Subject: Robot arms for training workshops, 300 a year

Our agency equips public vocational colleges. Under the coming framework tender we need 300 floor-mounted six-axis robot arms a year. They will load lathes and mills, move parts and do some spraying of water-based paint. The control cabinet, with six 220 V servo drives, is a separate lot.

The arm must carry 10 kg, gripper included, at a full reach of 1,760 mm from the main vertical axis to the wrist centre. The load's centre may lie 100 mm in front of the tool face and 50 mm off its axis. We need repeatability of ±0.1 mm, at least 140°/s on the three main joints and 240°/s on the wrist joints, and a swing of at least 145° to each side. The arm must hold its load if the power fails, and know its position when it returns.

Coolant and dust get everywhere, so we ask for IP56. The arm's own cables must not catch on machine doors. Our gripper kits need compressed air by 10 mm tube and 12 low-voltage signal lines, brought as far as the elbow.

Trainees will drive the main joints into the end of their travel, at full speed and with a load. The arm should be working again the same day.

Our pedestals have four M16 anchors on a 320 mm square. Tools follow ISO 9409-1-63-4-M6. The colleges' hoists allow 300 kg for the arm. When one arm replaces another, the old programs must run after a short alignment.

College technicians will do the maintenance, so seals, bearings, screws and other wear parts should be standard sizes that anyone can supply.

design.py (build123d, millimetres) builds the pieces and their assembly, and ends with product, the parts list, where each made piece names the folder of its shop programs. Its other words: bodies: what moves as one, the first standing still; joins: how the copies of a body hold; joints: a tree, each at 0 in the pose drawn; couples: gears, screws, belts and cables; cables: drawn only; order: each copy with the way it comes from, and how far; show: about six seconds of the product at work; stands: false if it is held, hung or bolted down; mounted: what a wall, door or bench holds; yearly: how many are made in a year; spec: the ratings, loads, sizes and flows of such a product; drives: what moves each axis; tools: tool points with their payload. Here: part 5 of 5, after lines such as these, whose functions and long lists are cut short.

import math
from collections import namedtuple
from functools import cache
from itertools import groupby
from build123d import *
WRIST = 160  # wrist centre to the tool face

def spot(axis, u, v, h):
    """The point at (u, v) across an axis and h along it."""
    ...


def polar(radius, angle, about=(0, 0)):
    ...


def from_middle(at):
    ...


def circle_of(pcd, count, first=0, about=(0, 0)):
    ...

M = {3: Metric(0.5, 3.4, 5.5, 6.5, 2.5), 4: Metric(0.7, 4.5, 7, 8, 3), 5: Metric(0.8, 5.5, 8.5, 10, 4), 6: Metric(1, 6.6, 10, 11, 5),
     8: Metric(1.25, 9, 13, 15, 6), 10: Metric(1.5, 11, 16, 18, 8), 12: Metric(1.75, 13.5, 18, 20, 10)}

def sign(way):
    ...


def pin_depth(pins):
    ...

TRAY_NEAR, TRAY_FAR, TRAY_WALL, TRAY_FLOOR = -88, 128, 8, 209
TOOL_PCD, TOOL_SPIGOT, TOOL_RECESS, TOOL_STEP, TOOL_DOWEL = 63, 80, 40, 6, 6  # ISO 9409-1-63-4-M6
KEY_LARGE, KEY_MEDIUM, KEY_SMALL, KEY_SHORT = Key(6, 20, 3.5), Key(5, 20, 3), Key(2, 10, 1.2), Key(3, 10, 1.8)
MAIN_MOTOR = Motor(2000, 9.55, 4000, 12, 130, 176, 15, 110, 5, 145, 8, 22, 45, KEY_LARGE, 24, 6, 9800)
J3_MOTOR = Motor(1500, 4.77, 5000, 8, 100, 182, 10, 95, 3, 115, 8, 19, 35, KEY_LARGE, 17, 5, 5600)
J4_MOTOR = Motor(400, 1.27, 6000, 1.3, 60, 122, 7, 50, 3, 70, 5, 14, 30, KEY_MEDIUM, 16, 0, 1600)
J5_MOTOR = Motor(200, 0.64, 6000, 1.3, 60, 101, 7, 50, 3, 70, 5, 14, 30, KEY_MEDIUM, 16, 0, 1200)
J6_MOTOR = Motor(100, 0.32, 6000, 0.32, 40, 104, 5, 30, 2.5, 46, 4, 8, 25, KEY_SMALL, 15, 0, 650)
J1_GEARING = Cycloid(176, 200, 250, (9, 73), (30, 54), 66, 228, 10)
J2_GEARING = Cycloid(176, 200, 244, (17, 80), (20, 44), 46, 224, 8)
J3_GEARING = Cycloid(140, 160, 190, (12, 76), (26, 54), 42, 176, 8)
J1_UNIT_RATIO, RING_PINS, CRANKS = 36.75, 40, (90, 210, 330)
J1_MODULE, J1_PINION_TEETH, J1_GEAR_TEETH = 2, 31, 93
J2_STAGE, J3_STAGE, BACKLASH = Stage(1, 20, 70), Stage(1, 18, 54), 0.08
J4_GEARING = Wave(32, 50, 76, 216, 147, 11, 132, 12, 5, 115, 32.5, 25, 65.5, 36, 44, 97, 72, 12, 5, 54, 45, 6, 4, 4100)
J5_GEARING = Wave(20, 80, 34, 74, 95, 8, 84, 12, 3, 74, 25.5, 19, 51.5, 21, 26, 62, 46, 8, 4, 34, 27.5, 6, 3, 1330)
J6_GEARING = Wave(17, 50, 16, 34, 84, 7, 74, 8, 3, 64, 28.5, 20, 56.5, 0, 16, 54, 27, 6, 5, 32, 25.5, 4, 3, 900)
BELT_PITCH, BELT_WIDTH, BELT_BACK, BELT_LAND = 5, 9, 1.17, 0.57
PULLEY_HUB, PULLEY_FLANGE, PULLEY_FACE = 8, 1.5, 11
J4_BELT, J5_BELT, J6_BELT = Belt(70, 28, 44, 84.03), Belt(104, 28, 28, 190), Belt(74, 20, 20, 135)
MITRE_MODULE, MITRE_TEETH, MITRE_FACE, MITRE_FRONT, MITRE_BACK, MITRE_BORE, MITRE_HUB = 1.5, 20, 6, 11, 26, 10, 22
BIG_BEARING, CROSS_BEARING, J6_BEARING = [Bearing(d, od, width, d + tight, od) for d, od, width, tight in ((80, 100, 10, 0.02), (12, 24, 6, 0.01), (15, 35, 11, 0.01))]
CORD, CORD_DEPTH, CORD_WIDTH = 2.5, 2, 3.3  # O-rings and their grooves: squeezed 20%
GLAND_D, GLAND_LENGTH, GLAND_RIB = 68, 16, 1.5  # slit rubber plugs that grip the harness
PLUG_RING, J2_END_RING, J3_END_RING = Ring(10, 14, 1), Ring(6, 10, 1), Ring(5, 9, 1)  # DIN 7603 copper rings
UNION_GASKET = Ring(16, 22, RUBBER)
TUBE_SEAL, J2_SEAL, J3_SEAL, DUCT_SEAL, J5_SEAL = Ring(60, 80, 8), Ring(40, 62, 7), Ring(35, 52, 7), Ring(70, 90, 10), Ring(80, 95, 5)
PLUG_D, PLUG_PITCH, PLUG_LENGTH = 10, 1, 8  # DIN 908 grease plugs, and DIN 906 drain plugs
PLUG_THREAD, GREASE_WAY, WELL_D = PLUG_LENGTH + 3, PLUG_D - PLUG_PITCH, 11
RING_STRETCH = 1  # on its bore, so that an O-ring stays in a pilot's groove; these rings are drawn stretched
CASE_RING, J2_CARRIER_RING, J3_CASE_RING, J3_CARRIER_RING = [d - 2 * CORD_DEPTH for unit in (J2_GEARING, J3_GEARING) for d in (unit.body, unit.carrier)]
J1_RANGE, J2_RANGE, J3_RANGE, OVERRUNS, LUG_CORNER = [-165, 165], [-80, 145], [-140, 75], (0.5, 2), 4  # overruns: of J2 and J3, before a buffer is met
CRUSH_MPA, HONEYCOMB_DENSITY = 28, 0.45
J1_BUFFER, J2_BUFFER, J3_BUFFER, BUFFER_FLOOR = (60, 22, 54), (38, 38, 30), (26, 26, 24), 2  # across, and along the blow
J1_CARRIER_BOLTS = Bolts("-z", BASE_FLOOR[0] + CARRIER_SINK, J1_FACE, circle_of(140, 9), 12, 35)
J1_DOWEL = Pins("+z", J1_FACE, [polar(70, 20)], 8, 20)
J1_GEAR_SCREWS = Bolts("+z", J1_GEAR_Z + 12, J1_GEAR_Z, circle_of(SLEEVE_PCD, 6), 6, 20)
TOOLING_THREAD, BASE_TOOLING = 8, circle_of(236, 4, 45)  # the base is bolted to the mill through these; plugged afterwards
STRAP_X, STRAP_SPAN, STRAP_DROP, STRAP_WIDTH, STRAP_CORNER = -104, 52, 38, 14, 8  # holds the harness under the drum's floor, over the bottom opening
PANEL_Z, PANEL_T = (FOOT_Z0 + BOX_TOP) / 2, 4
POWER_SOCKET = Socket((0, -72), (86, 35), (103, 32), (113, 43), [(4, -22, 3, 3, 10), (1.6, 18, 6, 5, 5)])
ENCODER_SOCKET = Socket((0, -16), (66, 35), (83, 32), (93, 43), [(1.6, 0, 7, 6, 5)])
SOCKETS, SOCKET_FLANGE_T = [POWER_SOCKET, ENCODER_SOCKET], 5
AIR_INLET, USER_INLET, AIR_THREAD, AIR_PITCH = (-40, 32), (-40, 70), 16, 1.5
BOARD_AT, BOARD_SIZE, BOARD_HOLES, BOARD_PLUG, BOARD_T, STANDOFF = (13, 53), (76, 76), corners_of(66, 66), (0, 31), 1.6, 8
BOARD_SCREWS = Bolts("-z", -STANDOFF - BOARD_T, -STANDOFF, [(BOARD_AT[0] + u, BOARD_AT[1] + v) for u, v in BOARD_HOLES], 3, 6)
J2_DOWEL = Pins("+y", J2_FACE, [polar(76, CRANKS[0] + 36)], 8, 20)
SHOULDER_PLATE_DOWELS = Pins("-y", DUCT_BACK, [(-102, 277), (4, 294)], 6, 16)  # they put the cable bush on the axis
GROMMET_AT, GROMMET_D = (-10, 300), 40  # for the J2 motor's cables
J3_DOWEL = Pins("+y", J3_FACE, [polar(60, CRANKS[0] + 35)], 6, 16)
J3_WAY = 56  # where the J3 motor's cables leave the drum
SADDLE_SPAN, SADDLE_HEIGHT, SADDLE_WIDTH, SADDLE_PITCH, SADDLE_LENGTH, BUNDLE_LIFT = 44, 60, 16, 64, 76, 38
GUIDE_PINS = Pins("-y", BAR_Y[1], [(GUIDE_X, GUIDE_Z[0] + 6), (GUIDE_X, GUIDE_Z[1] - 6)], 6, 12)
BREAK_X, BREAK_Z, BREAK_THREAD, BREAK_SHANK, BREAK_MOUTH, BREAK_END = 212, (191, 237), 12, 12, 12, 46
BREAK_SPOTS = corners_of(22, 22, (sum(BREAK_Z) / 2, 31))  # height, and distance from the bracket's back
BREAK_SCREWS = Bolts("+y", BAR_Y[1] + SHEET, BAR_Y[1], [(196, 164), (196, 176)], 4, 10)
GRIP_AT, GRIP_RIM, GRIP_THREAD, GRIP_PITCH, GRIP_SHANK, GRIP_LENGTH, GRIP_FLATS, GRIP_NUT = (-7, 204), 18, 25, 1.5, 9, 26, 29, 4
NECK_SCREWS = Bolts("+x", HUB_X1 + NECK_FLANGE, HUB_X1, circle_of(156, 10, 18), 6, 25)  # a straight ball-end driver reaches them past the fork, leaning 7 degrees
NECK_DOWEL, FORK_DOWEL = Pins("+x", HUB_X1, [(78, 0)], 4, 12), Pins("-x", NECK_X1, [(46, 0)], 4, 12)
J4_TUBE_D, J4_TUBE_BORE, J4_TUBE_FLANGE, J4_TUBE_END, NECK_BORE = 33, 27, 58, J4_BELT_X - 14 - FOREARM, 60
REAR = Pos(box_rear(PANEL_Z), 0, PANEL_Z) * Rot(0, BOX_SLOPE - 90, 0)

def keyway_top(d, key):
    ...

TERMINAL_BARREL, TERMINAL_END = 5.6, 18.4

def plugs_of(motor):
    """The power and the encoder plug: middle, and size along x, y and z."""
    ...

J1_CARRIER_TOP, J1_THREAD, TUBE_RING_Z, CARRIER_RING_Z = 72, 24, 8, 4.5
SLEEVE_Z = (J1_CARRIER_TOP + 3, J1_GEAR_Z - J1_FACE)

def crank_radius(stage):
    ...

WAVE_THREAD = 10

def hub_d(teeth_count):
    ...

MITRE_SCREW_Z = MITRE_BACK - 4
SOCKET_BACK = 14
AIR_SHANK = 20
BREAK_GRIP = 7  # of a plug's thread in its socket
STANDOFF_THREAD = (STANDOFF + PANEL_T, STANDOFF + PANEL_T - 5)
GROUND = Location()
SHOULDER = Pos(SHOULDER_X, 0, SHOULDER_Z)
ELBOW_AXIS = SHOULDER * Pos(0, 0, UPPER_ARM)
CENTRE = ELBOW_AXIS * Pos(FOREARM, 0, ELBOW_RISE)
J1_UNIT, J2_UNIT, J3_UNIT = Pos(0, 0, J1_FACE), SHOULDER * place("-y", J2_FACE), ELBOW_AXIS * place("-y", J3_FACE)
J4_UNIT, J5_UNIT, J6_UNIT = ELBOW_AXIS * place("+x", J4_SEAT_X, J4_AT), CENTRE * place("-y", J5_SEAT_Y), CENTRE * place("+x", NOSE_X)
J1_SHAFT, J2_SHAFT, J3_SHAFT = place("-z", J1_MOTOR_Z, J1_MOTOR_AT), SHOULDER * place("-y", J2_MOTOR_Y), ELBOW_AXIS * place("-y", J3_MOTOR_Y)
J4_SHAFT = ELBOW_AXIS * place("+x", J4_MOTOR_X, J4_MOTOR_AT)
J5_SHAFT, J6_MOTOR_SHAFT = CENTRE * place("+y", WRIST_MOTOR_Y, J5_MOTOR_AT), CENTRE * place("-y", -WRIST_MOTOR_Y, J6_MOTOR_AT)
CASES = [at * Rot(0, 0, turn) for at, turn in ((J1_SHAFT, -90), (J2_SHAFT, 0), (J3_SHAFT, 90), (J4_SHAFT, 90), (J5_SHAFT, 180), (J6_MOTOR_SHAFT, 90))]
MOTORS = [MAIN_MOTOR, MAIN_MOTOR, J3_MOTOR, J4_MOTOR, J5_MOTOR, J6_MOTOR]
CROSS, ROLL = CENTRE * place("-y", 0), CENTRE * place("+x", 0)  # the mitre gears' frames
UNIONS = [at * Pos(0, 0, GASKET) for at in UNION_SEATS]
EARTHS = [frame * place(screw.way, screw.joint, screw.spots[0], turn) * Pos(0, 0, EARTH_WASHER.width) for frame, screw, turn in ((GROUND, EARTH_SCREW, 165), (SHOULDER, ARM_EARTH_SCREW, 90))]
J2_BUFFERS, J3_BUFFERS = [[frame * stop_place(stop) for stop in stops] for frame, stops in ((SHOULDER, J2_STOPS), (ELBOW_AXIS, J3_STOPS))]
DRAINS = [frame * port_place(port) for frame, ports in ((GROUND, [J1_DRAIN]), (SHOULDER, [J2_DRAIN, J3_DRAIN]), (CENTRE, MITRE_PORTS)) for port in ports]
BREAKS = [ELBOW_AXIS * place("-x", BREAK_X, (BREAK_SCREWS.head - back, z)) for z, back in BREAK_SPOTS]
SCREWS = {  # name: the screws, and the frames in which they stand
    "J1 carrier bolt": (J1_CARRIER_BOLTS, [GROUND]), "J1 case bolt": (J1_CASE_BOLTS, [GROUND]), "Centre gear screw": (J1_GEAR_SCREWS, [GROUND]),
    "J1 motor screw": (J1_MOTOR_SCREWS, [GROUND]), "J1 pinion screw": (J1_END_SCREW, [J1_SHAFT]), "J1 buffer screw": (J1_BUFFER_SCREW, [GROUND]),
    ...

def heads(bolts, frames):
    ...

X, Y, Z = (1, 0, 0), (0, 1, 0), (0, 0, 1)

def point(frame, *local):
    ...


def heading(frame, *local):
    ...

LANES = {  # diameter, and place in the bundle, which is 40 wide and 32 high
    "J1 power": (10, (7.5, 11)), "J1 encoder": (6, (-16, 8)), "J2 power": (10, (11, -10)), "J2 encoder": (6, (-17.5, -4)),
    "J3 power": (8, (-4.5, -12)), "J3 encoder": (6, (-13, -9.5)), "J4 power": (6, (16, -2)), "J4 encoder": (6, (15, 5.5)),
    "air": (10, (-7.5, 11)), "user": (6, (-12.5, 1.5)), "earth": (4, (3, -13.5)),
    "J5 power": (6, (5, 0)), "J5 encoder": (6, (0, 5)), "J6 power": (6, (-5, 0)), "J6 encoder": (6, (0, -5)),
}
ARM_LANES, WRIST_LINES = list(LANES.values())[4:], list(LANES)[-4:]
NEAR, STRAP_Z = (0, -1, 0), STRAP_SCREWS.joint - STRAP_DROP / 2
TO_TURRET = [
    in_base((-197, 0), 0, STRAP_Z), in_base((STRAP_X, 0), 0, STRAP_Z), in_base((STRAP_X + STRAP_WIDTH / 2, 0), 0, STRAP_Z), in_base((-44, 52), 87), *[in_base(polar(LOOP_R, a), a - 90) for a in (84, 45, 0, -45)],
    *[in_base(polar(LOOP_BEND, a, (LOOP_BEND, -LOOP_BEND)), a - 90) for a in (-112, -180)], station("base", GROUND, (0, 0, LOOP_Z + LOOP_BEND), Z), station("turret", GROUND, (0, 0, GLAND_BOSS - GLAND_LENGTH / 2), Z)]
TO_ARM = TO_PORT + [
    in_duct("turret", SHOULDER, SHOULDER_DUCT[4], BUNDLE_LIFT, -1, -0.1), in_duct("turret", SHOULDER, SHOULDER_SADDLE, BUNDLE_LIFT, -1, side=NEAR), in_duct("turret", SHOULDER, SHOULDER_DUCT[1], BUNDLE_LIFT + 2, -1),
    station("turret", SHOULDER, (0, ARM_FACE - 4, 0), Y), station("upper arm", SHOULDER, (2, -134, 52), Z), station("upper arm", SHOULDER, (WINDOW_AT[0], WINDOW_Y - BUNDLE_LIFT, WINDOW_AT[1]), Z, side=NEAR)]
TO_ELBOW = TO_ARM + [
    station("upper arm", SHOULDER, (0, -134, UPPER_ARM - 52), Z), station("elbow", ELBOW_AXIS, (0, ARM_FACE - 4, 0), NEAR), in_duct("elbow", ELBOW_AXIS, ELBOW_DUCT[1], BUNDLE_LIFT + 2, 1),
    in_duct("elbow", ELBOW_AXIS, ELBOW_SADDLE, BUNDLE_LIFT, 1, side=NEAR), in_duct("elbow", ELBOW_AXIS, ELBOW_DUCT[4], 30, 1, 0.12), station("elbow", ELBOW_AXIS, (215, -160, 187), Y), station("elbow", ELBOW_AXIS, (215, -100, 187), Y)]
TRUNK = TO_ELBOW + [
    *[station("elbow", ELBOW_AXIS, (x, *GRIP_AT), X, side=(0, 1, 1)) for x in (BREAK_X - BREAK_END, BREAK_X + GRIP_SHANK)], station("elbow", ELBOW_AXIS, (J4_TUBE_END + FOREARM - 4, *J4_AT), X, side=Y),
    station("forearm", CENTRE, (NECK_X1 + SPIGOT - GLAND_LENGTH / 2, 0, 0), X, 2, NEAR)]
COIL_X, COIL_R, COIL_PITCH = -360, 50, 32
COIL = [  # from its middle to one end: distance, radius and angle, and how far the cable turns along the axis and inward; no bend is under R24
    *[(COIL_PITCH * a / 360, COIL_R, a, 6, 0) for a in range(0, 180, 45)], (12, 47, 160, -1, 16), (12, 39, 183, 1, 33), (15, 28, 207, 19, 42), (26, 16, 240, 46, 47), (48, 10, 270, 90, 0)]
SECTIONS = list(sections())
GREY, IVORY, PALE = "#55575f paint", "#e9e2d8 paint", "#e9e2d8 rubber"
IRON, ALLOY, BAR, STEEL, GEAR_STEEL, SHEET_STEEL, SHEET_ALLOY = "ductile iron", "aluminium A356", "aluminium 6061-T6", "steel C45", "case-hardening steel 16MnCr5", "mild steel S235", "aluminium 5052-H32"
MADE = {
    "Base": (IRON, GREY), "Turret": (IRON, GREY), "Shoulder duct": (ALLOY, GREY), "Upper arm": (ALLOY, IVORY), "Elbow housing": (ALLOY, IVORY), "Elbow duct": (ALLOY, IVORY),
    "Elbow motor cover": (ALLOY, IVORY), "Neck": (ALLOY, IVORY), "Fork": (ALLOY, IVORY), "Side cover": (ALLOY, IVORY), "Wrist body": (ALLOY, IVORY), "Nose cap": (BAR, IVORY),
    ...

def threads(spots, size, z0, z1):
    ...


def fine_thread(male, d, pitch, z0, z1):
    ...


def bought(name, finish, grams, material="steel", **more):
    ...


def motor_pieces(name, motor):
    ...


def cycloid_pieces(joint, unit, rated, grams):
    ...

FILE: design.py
def wave_pieces(joint, unit):
    kind = f"hollow unit {unit.size}, {unit.ratio} to 1, {unit.rated} N m, bore {unit.bore}" if unit.bore else f"closed unit {unit.size}, {unit.ratio} to 1, {unit.rated} N m"
    sold, low = f"strain wave reducer with crossed roller bearing, {kind}, sealed", unit.out + 1 - unit.length
    return {f"{joint} reducer housing": bought(sold, "grey steel", 0.7 * unit.grams),
            f"{joint} reducer output": bought(sold, "bright steel", 0.21 * unit.grams, threads=threads(circle_of(unit.out_pcd, unit.out_count), unit.out_screw, unit.out, unit.out - WAVE_THREAD)),
            f"{joint} reducer input": bought(sold, "bright steel", 0.09 * unit.grams, threads=threads(circle_of(unit.in_pcd, unit.in_count), unit.in_screw, low, -unit.depth - 0.2))}


def seal_piece(seal, grams):
    return bought(f"rotary shaft seal {seal.d} x {seal.od} x {seal.width}, type A, nbr", "black rubber", grams, "rubber")


def ring_piece(ring):
    return bought(f"flat sealing ring DIN 7603 {ring.d} x {ring.od} x {ring.width}, copper, for M{ring.d}", "copper", 0.007 * (ring.od ** 2 - ring.d ** 2) * ring.width, "copper, annealed")


def dowel_piece(pins):
    return bought(f"hardened dowel pin {pins.d} m6 x {pins.length}, steel, ISO 8734", "ground steel", 0.0061 * pins.d ** 2 * pins.length, "hardened steel, 60 HRC")


def key_piece(key):
    return bought(f"parallel key DIN6885 A {key.width} x {key.width} x {key.length}, steel C45", "bright steel", 0.0074 * key.width ** 2 * key.length, STEEL)


def buffer_piece(sizes, finish, foot=0):
    sold = "crash block {} x {} x {}, pre-crushed aluminium honeycomb, {} MPa, sealed in foil".format(*sizes, CRUSH_MPA) + f", on a bonded {foot} mm foot" * bool(foot)
    return bought(sold, finish, sizes[0] * sizes[1] * (HONEYCOMB_DENSITY * (sizes[2] - foot) + 2.7 * foot) / 1000, "aluminium")


def belt_piece(belt):
    return bought(f"timing belt round-tooth 5 mm, 9 wide, endless, {belt.teeth * BELT_PITCH} long, {belt.teeth} teeth", "black rubber", 0.17 * belt.teeth, "rubber", flexible=True)


def side_thread(size, r0, r1, z):
    return [{"male": False, "d": size, "pitch": M[size].pitch, "from": [r0, 0, z], "to": [r1, 0, z]}]


def pulley_piece(count, d, key, screw, grams):
    return bought(f"timing pulley HTD 5M, {count} teeth, 9 mm belt, bore {d}, keyway", "aluminium", grams, "aluminium 6061", threads=side_thread(screw, keyway_top(d, key), hub_d(count) / 2, PULLEY_HUB / 2))


J1_SOLD = f"hollow cycloidal reducer {J1_GEARING.od} mm, 980 N m, {J1_UNIT_RATIO} to 1, with main bearings and output seal"
WRIST_CONNECTOR = "circular connector, {}, 6 contacts 250 V 8 A, shielded, keyed for its own cable"
THIN_BEARING = "thin section bearing 80 x 100 x 10, radial, 15 kN, clearance C3"  # a sealed 6816-2RS
CROSS_SOLD, J6_SOLD = [f"deep groove ball bearing {number}-2RS, {size.d} x {size.od} x {size.width}, clearance C3" for number, size in ((6901, CROSS_BEARING), (6202, J6_BEARING))]
# Screws are of class 12.9, and all screws, set screws and floor plugs go in with medium thread locker, which also seals the holes that are tapped through.
# Machined flanges that aren't opened in service (duct plates, cable bushes, strain wave units, hub, neck, trunnion, nose cap) are laid on flange sealant. Neither film is drawn
PIECES = {
    **{name: {"folder": name.lower().replace(" ", "_"), "material": material, "finish": finish} for name, (material, finish) in MADE.items()},
    **{name: {"bought": f"ISO4762 M{bolts.size}x{bolts.length}", "finish": "blackened steel"} for name, (bolts, _) in SCREWS.items()},
    **motor_pieces("Main motor", MAIN_MOTOR), **motor_pieces("J3 motor", J3_MOTOR), **motor_pieces("J4 motor", J4_MOTOR), **motor_pieces("J5 motor", J5_MOTOR), **motor_pieces("J6 motor", J6_MOTOR),
    "J1 reducer case": bought(J1_SOLD, "blackened steel", 7800),
    "J1 reducer carrier": bought(J1_SOLD, "grey steel", 10800, threads=threads(J1_CARRIER_BOLTS.spots, J1_CARRIER_BOLTS.size, 0, J1_THREAD)),
    "J1 reducer sleeve": bought(J1_SOLD, "ground steel", 1270, threads=threads(J1_GEAR_SCREWS.spots, J1_GEAR_SCREWS.size, *SLEEVE_Z[::-1])),
    **cycloid_pieces("J2", J2_GEARING, 1078, 17400), **cycloid_pieces("J3", J3_GEARING, 412, 9300),
    **wave_pieces("J4", J4_GEARING), **wave_pieces("J5", J5_GEARING), **wave_pieces("J6", J6_GEARING),
    "J4 belt": belt_piece(J4_BELT), "J5 belt": belt_piece(J5_BELT), "J6 belt": belt_piece(J6_BELT),
    "Large pulley": pulley_piece(J4_BELT.small, J4_MOTOR.shaft, KEY_MEDIUM, 5, 66), "Small pulley": pulley_piece(J6_BELT.small, J6_MOTOR.shaft, KEY_SMALL, 3, 33),
    "Mitre gear": bought(f"mitre bevel gear module {MITRE_MODULE}, {MITRE_TEETH} teeth, hardened, bore {MITRE_BORE} with keyway", "blackened steel", 45, threads=side_thread(3, keyway_top(MITRE_BORE, KEY_SHORT), MITRE_HUB / 2, MITRE_SCREW_Z)),
    "Pinion key": key_piece(KEY_LARGE), "Large pulley key": key_piece(KEY_MEDIUM), "Small pulley key": key_piece(KEY_SMALL), "Mitre key": key_piece(KEY_SHORT),
    "Floor plug": {"bought": f"ISO4026 M{TOOLING_THREAD}x10"}, "Large pulley set screw": {"bought": "ISO4026 M5x6"}, "Small pulley set screw": {"bought": "ISO4026 M3x5"}, "Mitre set screw": {"bought": "ISO4026 M3x4"},
    "Thin bearing inner": bought(THIN_BEARING, "ground steel", 62, "bearing steel"), "Thin bearing outer": bought(THIN_BEARING, "ground steel", 90, "bearing steel"),
    "Cross bearing inner": bought(CROSS_SOLD, "ground steel", 4, "bearing steel"), "Cross bearing outer": bought(CROSS_SOLD, "ground steel", 7, "bearing steel"),
    "J6 bearing inner": bought(J6_SOLD, "ground steel", 15, "bearing steel"), "J6 bearing outer": bought(J6_SOLD, "ground steel", 30, "bearing steel"),
    "Lip seal 35": seal_piece(J3_SEAL, 18), "Lip seal 40": seal_piece(J2_SEAL, 27), "Lip seal 60": seal_piece(TUBE_SEAL, 39), "Lip seal 70": seal_piece(DUCT_SEAL, 55), "Lip seal 80": seal_piece(J5_SEAL, 24),
    **{name: {"bought": f"ORING {d}x{CORD}"} for name, d in (("Tube O-ring", 59), ("Motor O-ring", MAIN_MOTOR.pilot), ("Drain O-ring", WELL_D))},
    **{name: bought(f"O-ring {d - RING_STRETCH} x {CORD}, NBR", "black rubber", 0.019 * d, "rubber")
       for name, d in (("Large case O-ring", CASE_RING), ("J2 carrier O-ring", J2_CARRIER_RING), ("J3 carrier O-ring", J3_CARRIER_RING), ("J3 case O-ring", J3_CASE_RING))},
    "Plug ring": ring_piece(PLUG_RING), "J2 pinion ring": ring_piece(J2_END_RING), "J3 pinion ring": ring_piece(J3_END_RING),
    "J1 dowel": dowel_piece(J1_DOWEL), "J2 dowel": dowel_piece(J2_DOWEL), "J3 dowel": dowel_piece(J3_DOWEL), "Neck dowel": dowel_piece(NECK_DOWEL), "Plate dowel": dowel_piece(SHOULDER_PLATE_DOWELS),
    "Guide dowel": dowel_piece(GUIDE_PINS),
    "Grease plug": bought("screw plug DIN908 M10x1, steel, hexagon socket 5", "zinc steel", 7, threads=[fine_thread(True, PLUG_D, PLUG_PITCH, 0, -PLUG_LENGTH)]),
    "Drain plug": bought("taper screw plug DIN906 M10x1, steel, hexagon socket 5", "zinc steel", 4, threads=[fine_thread(True, PLUG_D, PLUG_PITCH, 0, -PLUG_LENGTH)]),
    "J1 buffer": buffer_piece(J1_BUFFER, "grey paint"), "J2 buffer": buffer_piece(J2_BUFFER, IVORY, BUFFER_FLOOR), "J3 buffer": buffer_piece(J3_BUFFER, IVORY, BUFFER_FLOOR),
    "Power socket": bought("heavy-duty connector, size 16B bulkhead housing, modular insert, 250 V, 9 contacts 40 A, 30 contacts 10 A and earth, keyed", "grey paint", 320, "aluminium"),
    "Power socket gasket": bought("flange gasket for a size 16B bulkhead housing, NBR", "black rubber", 2.5, "rubber"),
    "User socket": bought("circular panel connector with cap, 12 contacts 30 V 1.5 A, keyed, IP67, M16x1.5 shank", "nickel", 40, "brass", threads=[fine_thread(True, AIR_THREAD, AIR_PITCH, 0, -AIR_SHANK)]),

    "Wrist socket": bought(WRIST_CONNECTOR.format("panel socket"), "nickel", 16, "brass", threads=[fine_thread(True, BREAK_THREAD, 1, 0, -BREAK_SHANK), fine_thread(False, BREAK_THREAD, 1, BREAK_MOUTH, BREAK_MOUTH - BREAK_GRIP - 2)]),
    "Wrist plug": bought(WRIST_CONNECTOR.format("cable plug"), "black plastic", 18, "brass", threads=[fine_thread(True, BREAK_THREAD, 1, BREAK_MOUTH, BREAK_MOUTH - BREAK_GRIP)]),
    "Wrist socket nut": bought("lock nut M12x1 for a panel socket, 15 across flats, 3 high", "nickel", 2, "brass", threads=[fine_thread(False, BREAK_THREAD, 1, 0, 3)]),
    "Wrist gland": bought("split cable gland M25x1.5, with a slit insert for 4 cables of 6 mm", "black plastic", 22, "PA6", threads=[fine_thread(True, GRIP_THREAD, GRIP_PITCH, 0, -GRIP_SHANK)]),
    "Wrist gland nut": bought("lock nut M25x1.5 for a cable gland, 30 across flats, 4 high", "nickel", 10, "brass", threads=[fine_thread(False, GRIP_THREAD, GRIP_PITCH, 0, GRIP_NUT)]),
    "Encoder socket": bought("heavy-duty connector, size 10B bulkhead housing, 42 contacts 50 V 5 A, keyed", "grey paint", 200, "aluminium"),
    "Socket gasket": bought("flange gasket for a size 10B bulkhead housing, NBR", "black rubber", 2, "rubber"),
    "Air union": bought("bulkhead push-in union for 10 mm tube, M16x1.5, 10 bar", "nickel", 35, "brass", threads=[fine_thread(True, AIR_THREAD, AIR_PITCH, 0, -AIR_SHANK)]),
    "Union gasket": bought("flat gasket {} x {} x {} for a bulkhead union, NBR".format(*UNION_GASKET), "black rubber", 0.4, "rubber"),
    "Union nut": {"bought": "ISO4035 M16x1.5"}, "Earth washer": bought("serrated lock washer DIN 6798 A M6", "zinc steel", 0.4),
    "Earth terminal": bought("crimp ring terminal M6, bare, 4-6 mm2", "tin", 1.9, "copper, tinned"),
    "Standoff": bought(f"press-in spacer M3, {STANDOFF + PANEL_T} long, closed end, steel", "zinc steel", 1.1, threads=threads([(0, 0)], BOARD_SCREWS.size, *STANDOFF_THREAD)),
    "Grommet": bought(f"rubber grommet for a {GROMMET_D} mm hole, {TRAY_WALL} mm wall", "black rubber", 9, "rubber"),
    **{name: bought(f"slit cable gland insert {d} x {GLAND_LENGTH} for {count} cables, NBR, IP66", "black rubber", 60, "rubber")
       for name, d, count in (("J1 gland", GLAND_D, len(LANES)), ("Port gland", GLAND_D, len(ARM_LANES)), ("Neck gland", NECK_BORE, 4))},
    "Harness strap": bought(f"steel saddle clamp {STRAP_SPAN} x {STRAP_DROP}, two holes", "zinc steel", 35),
    "Strap insert": bought(f"slit rubber insert for a cable clamp {STRAP_SPAN} x {STRAP_DROP}, for {len(LANES)} cables", "black rubber", 34, "rubber"),
    "Clamp insert": bought(f"slit rubber insert for a cable clamp {SADDLE_SPAN} x {SADDLE_HEIGHT}, for {len(ARM_LANES)} cables", "black rubber", 58, "rubber"),
}


def named(*names):
    """Copies by name: "Name-2", "Name" for the first, a screw's name for all of them, ("Name", first, last) for a run."""
    out = []
    for name in names:
        if isinstance(name, tuple):
            out += [f"{name[0]}-{k}" for k in range(name[1], name[2] + 1)]
        elif name in SCREWS:
            out += [f"{name}-{k + 1}" for k in range(len(heads(*SCREWS[name])))]
        else:
            out.append(f"{name}-1" if name in PIECES else name)
    return out


BODIES = {
    "base": named("Base"),
    "turret": named("Turret", "J1 reducer case", ("Large case O-ring", 1, 2), "Thin bearing outer-1", "Lip seal 60-1", "Grommet", "J1 gland", "Port gland", ("Grease plug", 1, 4), ("Main motor", 1, 2), "Lip seal 40", "J2 reducer case",
                    ("Plug ring", 1, 4), ("Motor O-ring", 1, 2), "Shoulder gasket", "Shoulder plate", "Shoulder duct", "Cable bush-1", "Cable saddle-1", "Clamp insert-1", "J1 case bolt", "J1 motor screw", "J2 case bolt", "J2 motor screw", "Shoulder plate screw",
                    "Shoulder duct screw", ("Plate dowel", 1, 2), ("Bush screw", 1, 3), ("Saddle screw", 1, 2), "Cable cover", "Cable cover screw"),
    "upper arm": named("Upper arm", "J2 reducer carrier", "J2 carrier O-ring", "J3 reducer carrier", "J3 carrier O-ring", ("Lip seal 70", 1, 2), "Arm lid", "Cable saddle-2", "Clamp insert-2",
                       "Arm gasket", "J2 dowel", "J3 dowel", "J2 carrier bolt", "J3 carrier bolt", "Arm lid screw", ("Saddle screw", 3, 4),
                       ("J2 buffer", 1, 2), "J2 buffer screw", ("Drain plug", 2, 3), ("Floor plug", 5, 6), "Earth washer-2", "Earth terminal-2", "Arm earth screw"),
    "elbow": named("Elbow housing", "J3 reducer case", "J3 case O-ring", "Lip seal 35", "J3 motor", ("J3 buffer", 1, 2), "Elbow motor cover", "Elbow plate", "Elbow duct", "Cable bush-2", "Cable saddle-3", "Clamp insert-3",
                   "Drum gasket", "Elbow gasket", "Union gasket-2", ("Plug ring", 5, 6),
                   "Hatch gasket", "Hatch lid", "Air union-2", "Union nut-2", ("Grease plug", 5, 6), "J4 motor", "J4 bracket", "J4 belt", "J4 reducer housing", "J3 case bolt", "J3 motor screw", "J3 buffer screw",
                   "Motor cover screw", "Elbow plate screw", "Elbow duct screw", "Elbow duct tail screw", "J4 reducer screw", "J4 motor screw", "Bracket screw", "Hatch screw", ("Bush screw", 4, 6), ("Saddle screw", 5, 6),
                   ("Plate dowel", 3, 4), "Elbow duct tip screw", "User socket-2", "Union gasket-4", "Union nut-4", "Plug bracket", "Plug bracket screw", ("Wrist socket", 1, 4), ("Wrist socket nut", 1, 4), ("Wrist plug", 1, 4),
                   ("Guide dowel", 1, 2), "Wrist gland", "Wrist gland nut"),
    "forearm": named("Fork", "Neck", "J4 hub", "J4 cable tube", "J4 reducer output", ("Side gasket", 1, 2), ("Side cover", 1, 2), "J5 motor", "J5 motor plate", "J5 belt", "J5 reducer housing", "J6 motor",
                     "J6 motor plate", "J6 belt", "Thin bearing outer-2", "Hub screw", "J4 tube screw", "Neck screw", "Fork screw", "J5 reducer screw", "J5 motor screw", "J5 plate screw", "J6 motor screw",
                     "J6 plate screw", "Side cover screw", "Neck gland", ("Neck dowel", 1, 2), "Lip seal 80"),
    "wrist": named("Wrist body", "J5 reducer output", "Trunnion", "Thin bearing inner-2", ("Cross bearing outer", 1, 2), "J6 bearing outer", "J6 reducer housing", "Nose cap", "Lip seal 60-2",
                   "Wrist body screw", "Trunnion screw", "J6 reducer screw", "Nose cap screw", ("Drain plug", 4, 5)),
    "flange": named("Tool flange", "J6 reducer output", "Tool flange screw"),
    "centre gear": named("Centre gear", "J1 reducer sleeve", "Thin bearing inner-1", "Centre gear screw"),
    "J1 rotor": named("Main motor shaft-1", "Pinion key-1", "J1 pinion", "Pinion washer", "J1 pinion screw"),
    "J2 rotor": named("Main motor shaft-2", "Pinion key-2", "J2 pinion", "J2 pinion ring", "J2 pinion screw"),
    "J3 rotor": named("J3 motor shaft", "Pinion key-3", "J3 pinion", "J3 pinion ring", "J3 pinion screw"),
    **{f"{j} crank {k}": [f"{j} crank gear-{k}"] for j in ("J2", "J3") for k in (1, 2, 3)},
    "J4 input": named("J4 reducer input", "J4 pulley", "J4 pulley screw"),
    "J4 rotor": named("J4 motor shaft", "Large pulley key-1", "Large pulley-1", "Large pulley set screw-1"),
    "J5 input": named("J5 reducer input", "J5 pulley", "J5 pulley screw"),
    "J5 rotor": named("J5 motor shaft", "Large pulley key-2", "Large pulley-2", "Large pulley set screw-2"),
    "J6 input": named("J6 reducer input", "J6 shaft", "J6 shaft screw", "J6 bearing inner", "Mitre gear-2", "Mitre key-2", "Mitre set screw-2"),
    "cross shaft": named("Cross shaft", ("Cross bearing inner", 1, 2), "Shaft spacer", "Mitre gear-1", "Mitre key-1", "Mitre set screw-1", "Small pulley-2", "Small pulley key-2", "Small pulley set screw-2"),
    "J6 rotor": named("J6 motor shaft", "Small pulley key-1", "Small pulley-1", "Small pulley set screw-1"),
}


def hinge(name, on, moves, frame, axis, limits=None):
    return {"name": name, "type": "hinge", "on": on, "moves": moves, "at": point(frame, 0, 0, 0), "axis": axis, **({"range": limits} if limits else {})}


def spins(body, on, frame, axis):
    return hinge(body, on, body, frame, axis)


# Just beyond both ends of their ranges J1, J2 and J3 meet a buffer; the wrist's axes have the controller's limits
JOINTS = [
    hinge("J1", "base", "turret", J1_UNIT, Z, J1_RANGE), hinge("J2", "turret", "upper arm", J2_UNIT, Y, J2_RANGE), hinge("J3", "upper arm", "elbow", J3_UNIT, Y, J3_RANGE),
    hinge("J4", "elbow", "forearm", J4_UNIT, X, [-190, 190]), hinge("J5", "forearm", "wrist", CENTRE, Y, [-130, 130]), hinge("J6", "wrist", "flange", J6_UNIT, X, [-360, 360]),
    spins("centre gear", "turret", J1_UNIT, Z), spins("J1 rotor", "turret", J1_SHAFT, Z), spins("J2 rotor", "turret", J2_SHAFT, Y), spins("J3 rotor", "elbow", J3_SHAFT, Y),
    *[spins(f"{j} crank {k + 1}", "upper arm", unit * Pos(*polar(crank_radius(stage), a)), Y) for j, unit, stage in (("J2", J2_UNIT, J2_STAGE), ("J3", J3_UNIT, J3_STAGE)) for k, a in enumerate(CRANKS)],
    spins("J4 input", "elbow", J4_UNIT, X), spins("J4 rotor", "elbow", J4_SHAFT, X), spins("J5 input", "forearm", J5_UNIT, Y), spins("J5 rotor", "forearm", J5_SHAFT, Y),
    spins("J6 input", "wrist", J6_UNIT, X), spins("cross shaft", "wrist", CROSS, Y), spins("J6 rotor", "forearm", J6_MOTOR_SHAFT, Y),
]
J1_RATIO = J1_UNIT_RATIO * J1_GEAR_TEETH / J1_PINION_TEETH
J2_RATIO, J3_RATIO = [1 + RING_PINS * stage.planet / stage.pinion for stage in (J2_STAGE, J3_STAGE)]


def couple(follows, drive, between, ratio=None, **how):
    return {"follows": follows, "drive": drive, "between": named(*between), **({"ratio": ratio} if ratio else {}), **how}


COUPLES = [
    couple("centre gear", "J1", ("J1 reducer sleeve", "J1 reducer carrier"), -J1_UNIT_RATIO, unit=True),  # the carrier stands still, and the case turns against the input
    couple("J1 rotor", "centre gear", ("J1 pinion", "Centre gear"), -J1_GEAR_TEETH / J1_PINION_TEETH),
    *[couple(f"{j} crank {k}", j, (f"{j} crank gear-{k}", f"{j} reducer {output}"), way * RING_PINS, unit=True) for j, output, way in (("J2", "carrier", -1), ("J3", "case", 1)) for k in (1, 2, 3)],
    # The pinions drive all three crank gears, which ride on the carrier; one mesh of each is listed
    couple("J2 rotor", "J2 crank 1", ("J2 pinion", "J2 crank gear"), -J2_RATIO / RING_PINS, planet=True),
    couple("J3 rotor", "J3 crank 1", ("J3 pinion", "J3 crank gear"), -J3_RATIO / RING_PINS, planet=True),
    *[couple(f"{j} input", j, (f"{j} reducer input", f"{j} reducer output"), -unit.ratio, unit=True) for j, unit in (("J4", J4_GEARING), ("J5", J5_GEARING), ("J6", J6_GEARING))],
    couple("J4 rotor", "J4 input", ("Large pulley-1", "J4 pulley"), belt="J4 belt-1"),
    couple("J5 rotor", "J5 input", ("Large pulley-2", "J5 pulley"), belt="J5 belt-1"),
    couple("cross shaft", "J6 input", ("Mitre gear-1", "Mitre gear-2"), 1),
    couple("J6 rotor", "cross shaft", ("Small pulley-1", "Small pulley-2"), belt="J6 belt-1"),  # the rotor also follows J5, turn for turn, which the controller adds
]


def drive(joint, motor, case, shaft, ratio, efficiency, limits, speed, **more):
    """Rated and peak torque are the motor's through the gearing, or the reducer's where that is less."""
    assert speed * ratio / 6 <= motor.rpm
    rated = motor.torque * ratio * efficiency
    return {"joint": joint, "by": named(case, shaft), "rated": int(min(rated, limits[0])), "peak": int(min(2.8 * rated, limits[1])), "speed": speed, "brake": True, **more}


DRIVES = [
    drive("J1", MAIN_MOTOR, "Main motor-1", "Main motor shaft-1", J1_RATIO, 0.78, (980, 2450), 200),
    drive("J2", MAIN_MOTOR, "Main motor-2", "Main motor shaft-2", J2_RATIO, 0.82, (1078, 2695), 160),
    drive("J3", J3_MOTOR, "J3 motor", "J3 motor shaft", J3_RATIO, 0.82, (412, 1029), 200),
    drive("J4", J4_MOTOR, "J4 motor", "J4 motor shaft", J4_GEARING.ratio * J4_BELT.large / J4_BELT.small, 0.68, (J4_GEARING.rated, J4_GEARING.peak), 392),
    drive("J5", J5_MOTOR, "J5 motor", "J5 motor shaft", J5_GEARING.ratio, 0.68, (J5_GEARING.rated, J5_GEARING.peak), 272),
    drive("J6", J6_MOTOR, "J6 motor", "J6 motor shaft", J6_GEARING.ratio, 0.66, (J6_GEARING.rated, J6_GEARING.peak), 480, **{"with": "J5"}),
]
JOINS = [[*named(a, b), "press"] for a, b in (
    ("Thin bearing inner-1", "Centre gear"), ("Thin bearing outer-1", "Turret"), ("Thin bearing inner-2", "Trunnion"), ("Thin bearing outer-2", "Fork"),
    *[(f"Cross bearing {ring}-{k}", seat) for ring, seat in (("inner", "Cross shaft"), ("outer", "Trunnion")) for k in (1, 2)], ("J6 bearing inner", "J6 shaft"), ("J6 bearing outer", "Wrist body"),
    ("J1 dowel", "Base"), ("J2 dowel", "Upper arm"), ("J3 dowel", "Upper arm"), ("Neck dowel-1", "J4 hub"), ("Neck dowel-2", "Fork"), *[(f"Guide dowel-{k}", "J4 bracket") for k in (1, 2)],
    *[(f"Plate dowel-{k + 1}", casting) for k, casting in enumerate(("Turret", "Turret", "Elbow housing", "Elbow housing"))], ("Lip seal 80", "Fork"),
    ("J1 gland", "Turret"), ("Port gland", "Turret"), ("Neck gland", "Neck"), ("Lip seal 60-1", "Turret"), ("Lip seal 60-2", "Nose cap"), ("Lip seal 40", "Turret"), ("Lip seal 35", "Elbow housing"), ("Lip seal 70-1", "Upper arm"), ("Lip seal 70-2", "Upper arm"),
    *[(f"Standoff-{k}", "Connector panel") for k in (1, 2, 3, 4)])] + [["Grommet-1", "Turret-1", "snap"]]


def put(way, travel, *names):
    """A step: they come from that way."""
    return {"put": named(*names), "from": list(spot(way[1], 0, 0, sign(way))) if isinstance(way, str) else way, "travel": travel}


def fitted(*names, how="opened"):
    """O-rings are stretched into their grooves, and the endless belts laid over their pulleys while the motor is slid in"""
    return {"put": named(*names), "in_place": how}


def by_path(name, *moves):
    """A step round a corner: its moves, from its place outward."""
    return {"put": named(name), "path": list(moves)}


def group(name, first, *steps):
    return {"group": name, "steps": [{"put": named(*first)}, *steps]}


OUT, IN = heading(REAR, 0, 0, 1), heading(REAR, 0, 0, -1)


def saddle_steps(k):
    return [put("-y", 70, f"Clamp insert-{k}"), put("-y", 70, f"Cable saddle-{k}"), put("-y", 80, ("Saddle screw", 2 * k - 1, 2 * k))]


def square_on(name, places, travel, first=1):
    """Steps for copies that each come along their own axis."""
    return [put(heading(at, *Z), travel, f"{name}-{first + k}") for k, at in enumerate(places)]


def buffer_steps(joint, places):
    return square_on(f"{joint} buffer", places, 30) + square_on(f"{joint} buffer screw", places, 45)


def duct_plate(name, k, saddle):
    return group(name.lower(), [name], put("-y", 40, f"Cable bush-{k}"), put("-y", 20, ("Bush screw", 3 * k - 2, 3 * k)), *saddle_steps(saddle))


def pulley_steps(size, k, key_way, way):
    return [put(key_way, 40, f"{size} pulley key-{k}"), put(way, 40, f"{size} pulley-{k}"), put(key_way, 40, f"{size} pulley set screw-{k}")]


def mitre_steps(k, key_way, way):
    return [put(key_way, 50, f"Mitre key-{k}"), put(way, 30, f"Mitre gear-{k}"), put(key_way, 50, f"Mitre set screw-{k}")]


def wave(joint):
    return [f"{joint} reducer {part}" for part in ("housing", "output", "input")]


def cycloid(joint):
    return [f"{joint} reducer case", f"{joint} reducer carrier", (f"{joint} crank gear", 1, 3)]


ORDER = [
    {"put": named("Base")},
    put("+z", 140, ("Floor plug", 1, len(BASE_TOOLING))), *square_on("Drain plug", DRAINS[:1], 30),
    *[put("+z", 30, name) for name in ("J1 buffer", ("Stop plate", 1, 2), "Stop keeper", "J1 buffer screw")],
    put("+z", 140, "J1 liner", "Drain O-ring"), put("+z", 160, "J1 cable tube", "J1 dowel"),
    group("centre gear", ["Centre gear"], put("+z", 20, "Thin bearing inner-1", "Thin bearing outer-1")),
    group("J1 reducer", ["J1 reducer case", "J1 reducer carrier", "J1 reducer sleeve"], fitted("Tube O-ring", "Large case O-ring-1"), put("+z", 20, "@centre gear"), put("+z", 50, "Centre gear screw")),
    group("turret", ["Turret"], put("-z", 100, "Lip seal 60-1"), put("-z", 90, "@J1 reducer"), put("-z", 80, "J1 case bolt"), put("+z", 200, ("Plug ring", 1, 2)), put("+z", 200, ("Grease plug", 1, 2)),
          put("+y", 100, "Lip seal 40"), put("+y", 90, ("Plug ring", 3, 4)), put("+y", 90, ("Grease plug", 3, 4)), put("+y", 20, "Grommet")),
    put("+z", 160, "@turret"), put("-z", 90, "J1 carrier bolt"), by_path("J1 gland", [0, 0, 20], [-110, 0, 0], [0, 0, 200]),
    group("J1 motor", ["Main motor-1", "Main motor shaft-1"], put("+x", 80, "Pinion key-1"), put("-z", 50, "J1 pinion"), put("-z", 20, "Pinion washer"), put("-z", 40, "J1 pinion screw"), put("-z", 70, "Motor O-ring-1")),
    put("+z", 260, "@J1 motor"), put("+z", 220, "J1 motor screw"),
    group("J2 reducer", cycloid("J2"), fitted("J2 carrier O-ring", "Large case O-ring-2")),
    group("J3 reducer", cycloid("J3"), fitted("J3 carrier O-ring", "J3 case O-ring")),
    group("arm lid", ["Arm lid"], *saddle_steps(2)),
    group("upper arm", ["Upper arm"], *buffer_steps("J2", J2_BUFFERS), *square_on("Drain plug", DRAINS[1:3], 30, 2), put("+y", 60, ("Floor plug", 5, 6)),
          put("+y", 60, "J2 dowel", "J3 dowel"), put("+y", 40, "@J2 reducer"), put("+y", 110, "J2 carrier bolt"), put("+y", 70, "@J3 reducer"), put("+y", 110, "J3 carrier bolt"),
          put("-y", 30, ("Lip seal 70", 1, 2))),
    put("-y", 240, "@upper arm"), put("+y", 160, "J2 case bolt"),
    group("J2 motor", ["Main motor-2", "Main motor shaft-2"], put("+x", 80, "Pinion key-2"), put("-y", 50, "J2 pinion"), put("-y", 10, "J2 pinion ring"), put("-y", 90, "J2 pinion screw"),
          put("-y", 130, "Motor O-ring-2")),
    put("+y", 200, "@J2 motor"), put("+y", 220, "J2 motor screw"),
    group("J4 reducer", wave("J4"), put("-x", 20, "J4 pulley"), put("-x", 30, "J4 pulley screw")),
    group("J4 bracket", ["J4 bracket"], put("+y", 20, ("Guide dowel", 1, 2))),
    group("J4 motor", ["J4 motor", "J4 motor shaft"], put("+x", 40, "@J4 bracket"), put("-x", 140, "J4 motor screw"), *pulley_steps("Large", 1, "+y", "+x")),
    group("elbow", ["Elbow housing"], put("+y", 80, "Lip seal 35"), put("+y", 70, ("Plug ring", 5, 6)), put("+y", 70, ("Grease plug", 5, 6)), *buffer_steps("J3", J3_BUFFERS),
          put("+x", 90, "@J4 reducer"), put("+x", 40, "J4 reducer screw"), by_path("@J4 motor", [0, pin_depth(GUIDE_PINS), 0], [-30, 0, 0], [0, 160, 0]), fitted("J4 belt", how="wound"), put("+y", 50, "Bracket screw")),
    put("+y", 220, "@elbow"), put("+y", 130, "J3 case bolt"),
    group("J3 motor", ["J3 motor", "J3 motor shaft"], put("+x", 60, "Pinion key-3"), put("-y", 40, "J3 pinion"), put("-y", 10, "J3 pinion ring"), put("-y", 90, "J3 pinion screw")),
    put("+y", 190, "@J3 motor"), put("+y", 220, "J3 motor screw"),
    put("+x", 20, "J4 hub"), put("+x", 40, "Hub screw"), put("+x", 130, "J4 cable tube"), put("+x", 20, "J4 tube screw", "Neck dowel-1"),
    group("J6 reducer", wave("J6"), put("-x", 20, "J6 shaft"), put("-x", 70, "J6 shaft screw"), put("-x", 50, "J6 bearing inner", "J6 bearing outer"), *mitre_steps(2, "+y", "-x")),
    group("cross shaft", ["Cross shaft"], put("-y", 70, "Cross bearing inner-1", "Cross bearing outer-1"), *mitre_steps(1, "+x", "+y")),
    group("trunnion", ["Trunnion"], put("+y", 80, "@cross shaft"), put("-y", 40, "Cross bearing inner-2", "Cross bearing outer-2"), put("-y", 30, "Shaft spacer"), *pulley_steps("Small", 2, "+x", "-y"),
          put("+y", 50, "Thin bearing inner-2", "Thin bearing outer-2")),
    group("J5 reducer", wave("J5"), put("+y", 20, "J5 pulley"), put("+y", 30, "J5 pulley screw")),
    group("J5 motor", ["J5 motor", "J5 motor shaft"], put("+y", 40, "J5 motor plate"), put("-y", 120, "J5 motor screw"), *pulley_steps("Large", 2, "+x", "+y")),
    group("J6 motor", ["J6 motor", "J6 motor shaft"], put("-y", 40, "J6 motor plate"), put("+y", 120, "J6 motor screw"), *pulley_steps("Small", 1, "+x", "-y")),
    group("nose cap", ["Nose cap"], put("+x", 20, "Lip seal 60-2")),
    group("wrist body", ["Wrist body"], *square_on("Drain plug", DRAINS[3:], 30, 4)),
    group("forearm", ["Fork"], put("-x", 20, "Neck dowel-2"), put("-x", 20, "Neck"), put("-x", 140, "Fork screw"), by_path("Neck gland", [110, 0, 0], [0, -140, 0]),
          put("-y", 60, "Lip seal 80"), put("+x", 140, "@wrist body"), put("+y", 70, "@J5 reducer"), put("+y", 70, "J5 reducer screw"),
          put("-y", 140, "Wrist body screw"), put("+x", 110, "@J6 reducer"), put("+x", 30, "J6 reducer screw"), put("-y", 90, "@trunnion"), put("-y", 80, "Trunnion screw"),
          put("+x", 30, "@nose cap"), put("+x", 60, "Nose cap screw"), put("+x", 30, "Tool flange"), put("+x", 50, "Tool flange screw"),
          put("+y", 140, "@J5 motor"), fitted("J5 belt", how="wound"), put("+y", 50, "J5 plate screw"), put("-y", 140, "@J6 motor"), fitted("J6 belt", how="wound"), put("-y", 50, "J6 plate screw")),
    put("+x", 30, "@forearm"), *[by_path(f"Neck screw-{k + 1}", [30, 0, 0], [0, round(y), round(z)]) for k, (y, z) in enumerate(NECK_SCREWS.spots)],
    put("-y", 30, "Port gland", ("Plate dowel", 1, 4)), put("-z", 70, "Strap insert", "Earth washer-1"), put("-z", 70, "Harness strap", "Earth terminal-1"), put("-z", 70, "Strap screw", "Earth screw"),
    *[put("+y", 90, name) for name in ("Earth washer-2", "Earth terminal-2", "Arm earth screw")], put("+y", 20, "Arm gasket"), put("+y", 90, "@arm lid"), put("+y", 20, "Arm lid screw"),
    duct_plate("Shoulder plate", 1, 1), put("-y", 40, "@shoulder plate"), put("-y", 90, "Shoulder plate screw"),
    duct_plate("Elbow plate", 2, 3), put("-y", 40, "@elbow plate"), put("-y", 90, "Elbow plate screw"),
    put("-y", 80, "Shoulder gasket", "Elbow gasket"), put("-y", 80, "Shoulder duct", "Elbow duct"), put("-y", 120, "Shoulder duct screw", "Elbow duct screw", "Elbow duct tail screw"),
    put("+y", 320, "Elbow duct tip screw"), put("+y", 150, "Drum gasket"), put("+y", 150, "Elbow motor cover"), put("+y", 200, "Motor cover screw"),
    group("plug bracket", ["Plug bracket"], put("-x", 50, ("Wrist socket", 1, 4), "Wrist gland"), put("+x", 20, ("Wrist socket nut", 1, 4), "Wrist gland nut"), put("-x", 30, ("Wrist plug", 1, 4))),
    put("+y", 140, "@plug bracket"), put("+y", 40, "Plug bracket screw"),
    group("hatch", ["Hatch lid"], put("+y", 10, "Union gasket-2", "Union gasket-4"), put("+y", 30, "Air union-2", "User socket-2"), put("-y", 30, "Union nut-2", "Union nut-4")),
    put("+y", 20, "Hatch gasket"), put("+y", 30, "@hatch"), put("+y", 30, "Hatch screw"),
    put("+y", 140, "Cable cover"), put("+y", 140, "Cable cover screw"),
    put("-y", 30, "Side gasket-1"), put("-y", 30, "Side cover-1"), put("-y", 40, ("Side cover screw", 1, 8)),
    put("+y", 30, "Side gasket-2"), put("+y", 30, "Side cover-2"), put("+y", 40, ("Side cover screw", 9, 16)),
    group("panel", ["Connector panel"], put(OUT, 20, ("Standoff", 1, 4), "Socket gasket", "Power socket gasket", "Union gasket-1", "Union gasket-3"), put(OUT, 30, "Power socket", "Encoder socket", "Air union-1", "User socket-1"), put(OUT, 50, "Socket screw"),
          put(IN, 30, "Union nut-1", "Union nut-3"), put(IN, 20, "Battery board"), put(IN, 20, "Board screw")),
    put(OUT, 20, "Panel gasket"), put(OUT, 40, "@panel"), put(OUT, 30, "Panel screw"),
    put("-z", 20, "Lid gasket"), put("-z", 20, "Bottom lid"), put("-z", 30, "Bottom lid screw"),
]

# The cabinet, with six servo drives, the brake supply, the safety relay and the stop buttons, is a unit of its own.
# Rails, all through the sockets on the base:
#   motor phases, 220 V from drives 1 to 6, by the power socket and one power cable a motor: on its 40 A contacts J1 and J2, 10 A rated and 28 A peak (2.5 mm2),
#     and J3, 8 and 23 A (1.5 mm2); on its 10 A contacts J4, 2.8 and 8 A, J5, 1.6 and 4.5 A, and J6, 1.1 and 3 A (0.5 mm2)
#   brakes, 24 V, 3 A in all, from each drive's brake output: a pair in the motor's power cable
#   encoders, 5 V, 0.15 A each, with a serial pair that also reports the winding's temperature: encoder socket, one cable a motor
#   encoder back-up, 3.6 V, 0.2 mA, from the battery board, which has a diode for each cell: battery lead to the encoder socket, then a pair in each encoder cable
#   protective earth: power socket to the earth screws in the base and in the upper arm (4 mm2 each), and a core in each power cable to the motor's frame and its link
#   gripper, 24 V, 1.5 A, from the cabinet's inputs and outputs: 12 cores between the user sockets on the base and on the elbow's hatch, beside the air line
# The J5 and J6 cables are parted at four 8 A connectors behind the hatch.
# The stop buttons open the safety relay, which takes torque off all six drives and lets the brakes close.


def lane(name, way, first=0):
    """A cable's points along the trunk, to the end of that way."""
    a, b = LANES[name][1]
    return [[body, point(frame, a * spread, -b * spread, 0), heading(frame, *Z)] for (body, _, _, spread, _), frame in zip(way, SECTIONS)][first:]


def via(body, frame, at, way):
    return [body, point(frame, *at), heading(frame, *way)]


def at_plug(body, k, which, way):
    """The end of a cable that runs that way, in the motor's frame, into a plug."""
    middle, size = plugs_of(MOTORS[k])[which]
    return via(body, CASES[k], [c - w * s / 2 for c, w, s in zip(middle, way, size)], way)


def at_socket(k, which):
    return via("base", REAR, (SOCKETS[which].at[0] + (k // 2 - 1) * 18, SOCKETS[which].at[1] + (k % 2 - 0.5) * 14, PANEL_T - SOCKET_BACK), (0, 0, -1))


def at_terminal(body, k):
    return via(body, EARTHS[k], (TERMINAL_END, 0, TERMINAL_BARREL / 2), (-1, 0, 0))


def to_break(k):
    """Over the cables that leave the wrist gland, and into the back of a wrist socket."""
    z, back = BREAK_SPOTS[k]
    y = BREAK_SCREWS.head - back
    return [via("elbow", ELBOW_AXIS, (BREAK_X + BREAK_SHANK + y / 2 + 14, 2 * y / 3 - 22, z + 12), Y), via("elbow", BREAKS[k], (0, 0, -BREAK_SHANK), Z)]


def neck_coil(k):
    """A wrist cable's points round the neck; the four lie a quarter turn apart."""
    middle = COIL[-1][2] - from_middle(LANES[WRIST_LINES[k]][1])
    rows = [(side * x, r, middle + side * a, *polar(1, along), side * inward) for side, run in ((-1, COIL[:0:-1]), (1, COIL)) for x, r, a, along, inward in run]
    return [via("forearm", CENTRE, (COIL_X + x, *polar(r, a)), (ahead, *polar(across, a + 90 + inward))) for x, r, a, across, ahead, inward in rows]


def from_break(k):
    """Out of a wrist plug, round into the wrist gland, along the J4 axis, and through the coil to the neck gland."""
    plug, (*run, last) = via("elbow", BREAKS[k], (0, 0, BREAK_END), Z), lane(WRIST_LINES[k], TRUNK, len(TO_ELBOW))
    half = (Vector(run[0][1]) - Vector(plug[1])) / 2
    bend = Plane(Vector(plug[1]) + half, -half, half.cross(Vector(X))).location
    return [plug, *[via("elbow", bend, (*polar(half.length, a), 0), (*polar(1, a + 90), 0)) for a in (45, 90, 135)], *run, *neck_coil(k), last]


def branches(which):
    """For each motor: the way that its power (0) or encoder (1) cable shares with the others, and its own from there."""
    e, s = which, 2 * which - 1
    return [
        (TO_TURRET, [via("turret", GROUND, (-8 - 14 * e, 66 - 14 * e, 290 + 20 * e), (-0.3, 0.5 - 0.3 * e, 0.8)), at_plug("turret", 0, e, NEAR)]),
        (TO_TURRET, [via("turret", GROUND, (GROMMET_AT[0], 105, GROMMET_AT[1] + 6 * s), Y), via("turret", GROUND, (GROMMET_AT[0], TRAY_FAR + 4, GROMMET_AT[1] + 6 * s), Y),
                     via("turret", GROUND, (70, 180 + 20 * e, 300 + 8 * e), X), via("turret", GROUND, (207 - 29 * e, 175 + 37 * e, 372 - 6 * e), (0.6 + 0.3 * e, 0, 1)), at_plug("turret", 1, e, (0.3, 1, 0))]),
        (TO_ELBOW, [via("elbow", ELBOW_AXIS, (150, -12 + 8 * s, 160), (-1, 0.7, -0.3)), via("elbow", ELBOW_AXIS, (polar(130, J3_WAY)[0], 39 + 5 * s, polar(130, J3_WAY)[1]), (-0.56, 0.3, -0.7)),
                    via("elbow", ELBOW_AXIS, (22 + 8 * e, 80 + 24 * e, 92), (-0.5, 1, 0)), at_plug("elbow", 2, e, (-1, 0, 0))]),
        (TO_ELBOW, [via("elbow", ELBOW_AXIS, (222 - 42 * e, -34, 174), (-0.3 * e, 1, -0.2)), at_plug("elbow", 3, e, (-1, 0, 0))]),
        (TO_ELBOW, to_break(e)),
        (TO_ELBOW, to_break(2 + e)),
    ]


def through_arm(name, k, bend):
    """The air line or the gripper's cable, from the panel to the hatch."""
    return [via("base", UNIONS[k], (0, 0, -AIR_SHANK), (0, 0, -1)), *lane(name, TO_ELBOW), via("elbow", ELBOW_AXIS, bend, (-0.4, 1, -0.5)), via("elbow", UNIONS[k + 1], (0, 0, -AIR_SHANK), Z)]


def earth_contact(u):
    return via("base", REAR, (u, POWER_SOCKET.at[1], PANEL_T - SOCKET_BACK), (0, 0, -1))


JACKETS = (("power", "black rubber"), ("encoder", "dark grey plastic"))
CABLES = [
    *[{"d": LANES[name][0], "finish": finish, "through": [at_socket(k, which), *lane(name, way), *tail]}
      for which, (kind, finish) in enumerate(JACKETS) for k, (way, tail) in enumerate(branches(which)) for name in [f"J{k + 1} {kind}"]],
    *[{"d": LANES[f"J5 {kind}"][0], "finish": finish, "through": [*from_break(e), at_plug("forearm", 4, e, (-1, 0, 0))]} for e, (kind, finish) in enumerate(JACKETS)],
    *[{"d": LANES[f"J6 {kind}"][0], "finish": finish,
       "through": [*from_break(2 + e), via("forearm", CENTRE, (-232, 20 * e - 10, 42), (1, 0, 0.3)), via("forearm", CENTRE, (-172, 32 * e - 12, 50), X), at_plug("forearm", 5, e, (-1, 0, 0))]} for e, (kind, finish) in enumerate(JACKETS)],
    {"d": LANES["air"][0], "finish": "blue plastic", "through": through_arm("air", 0, (152, 22, 140))},
    {"d": LANES["user"][0], "finish": "grey plastic", "through": through_arm("user", 2, (146, 10, 128))},
    {"d": 3, "finish": "red plastic", "through": [via("base", REAR, (BOARD_AT[0], BOARD_AT[1] - BOARD_PLUG[1], BOARD_SCREWS.head), (0, 0, -1)), via("base", REAR, (BOARD_AT[0] + 6, 4, -32), NEAR), via("base", REAR, (28, ENCODER_SOCKET.at[1], PANEL_T - SOCKET_BACK), Z)]},
    {"d": LANES["earth"][0], "finish": "yellow plastic", "through": [earth_contact(-36), via("base", GROUND, (-160, -72, 36), X), at_terminal("base", 0)]},
    {"d": LANES["earth"][0], "finish": "yellow plastic", "through": [earth_contact(36), *lane("earth", TO_ARM), via("upper arm", SHOULDER, (39, -118, 438), Z), via("upper arm", SHOULDER, (39, -135, 455), NEAR), at_terminal("upper arm", 1)]},
]

product = {
    "name": "Six-axis handling robot, 10 kg, 1,760 mm",
    "yearly": 300,
    "pieces": PIECES, "bodies": BODIES, "joins": JOINS, "joints": JOINTS, "couples": COUPLES, "drives": DRIVES, "order": ORDER, "cables": CABLES,
    "tools": [{"on": "Tool flange-1", "at": point(CENTRE, WRIST, 0, 0), "payload_kg": 10}],
    "stands": False, "mounted": ["Base-1"],
    "spec": {"grams": 263000, "volts": 220, "ip": 56, "mates": [["Tool flange-1", f"PCD {TOOL_PCD}"]]},
    "show": [
        {"move": {"J1": -55, "J2": 32, "J3": 26, "J5": 32, "J6": -90}, "seconds": 1.3},
        {"move": {"J2": 46, "J3": 22, "J5": 22}, "seconds": 0.6},
        {"move": {"J1": 0, "J2": -15, "J3": -30, "J4": 150, "J5": -70, "J6": 60}, "seconds": 1.4},
        {"move": {"J1": 115, "J2": 45, "J3": -5, "J4": 0, "J5": 50, "J6": 280}, "seconds": 1.5},
        {"move": {"J1": 0, "J2": 0, "J3": 0, "J5": 0, "J6": 0}, "seconds": 1.4},
    ],
}
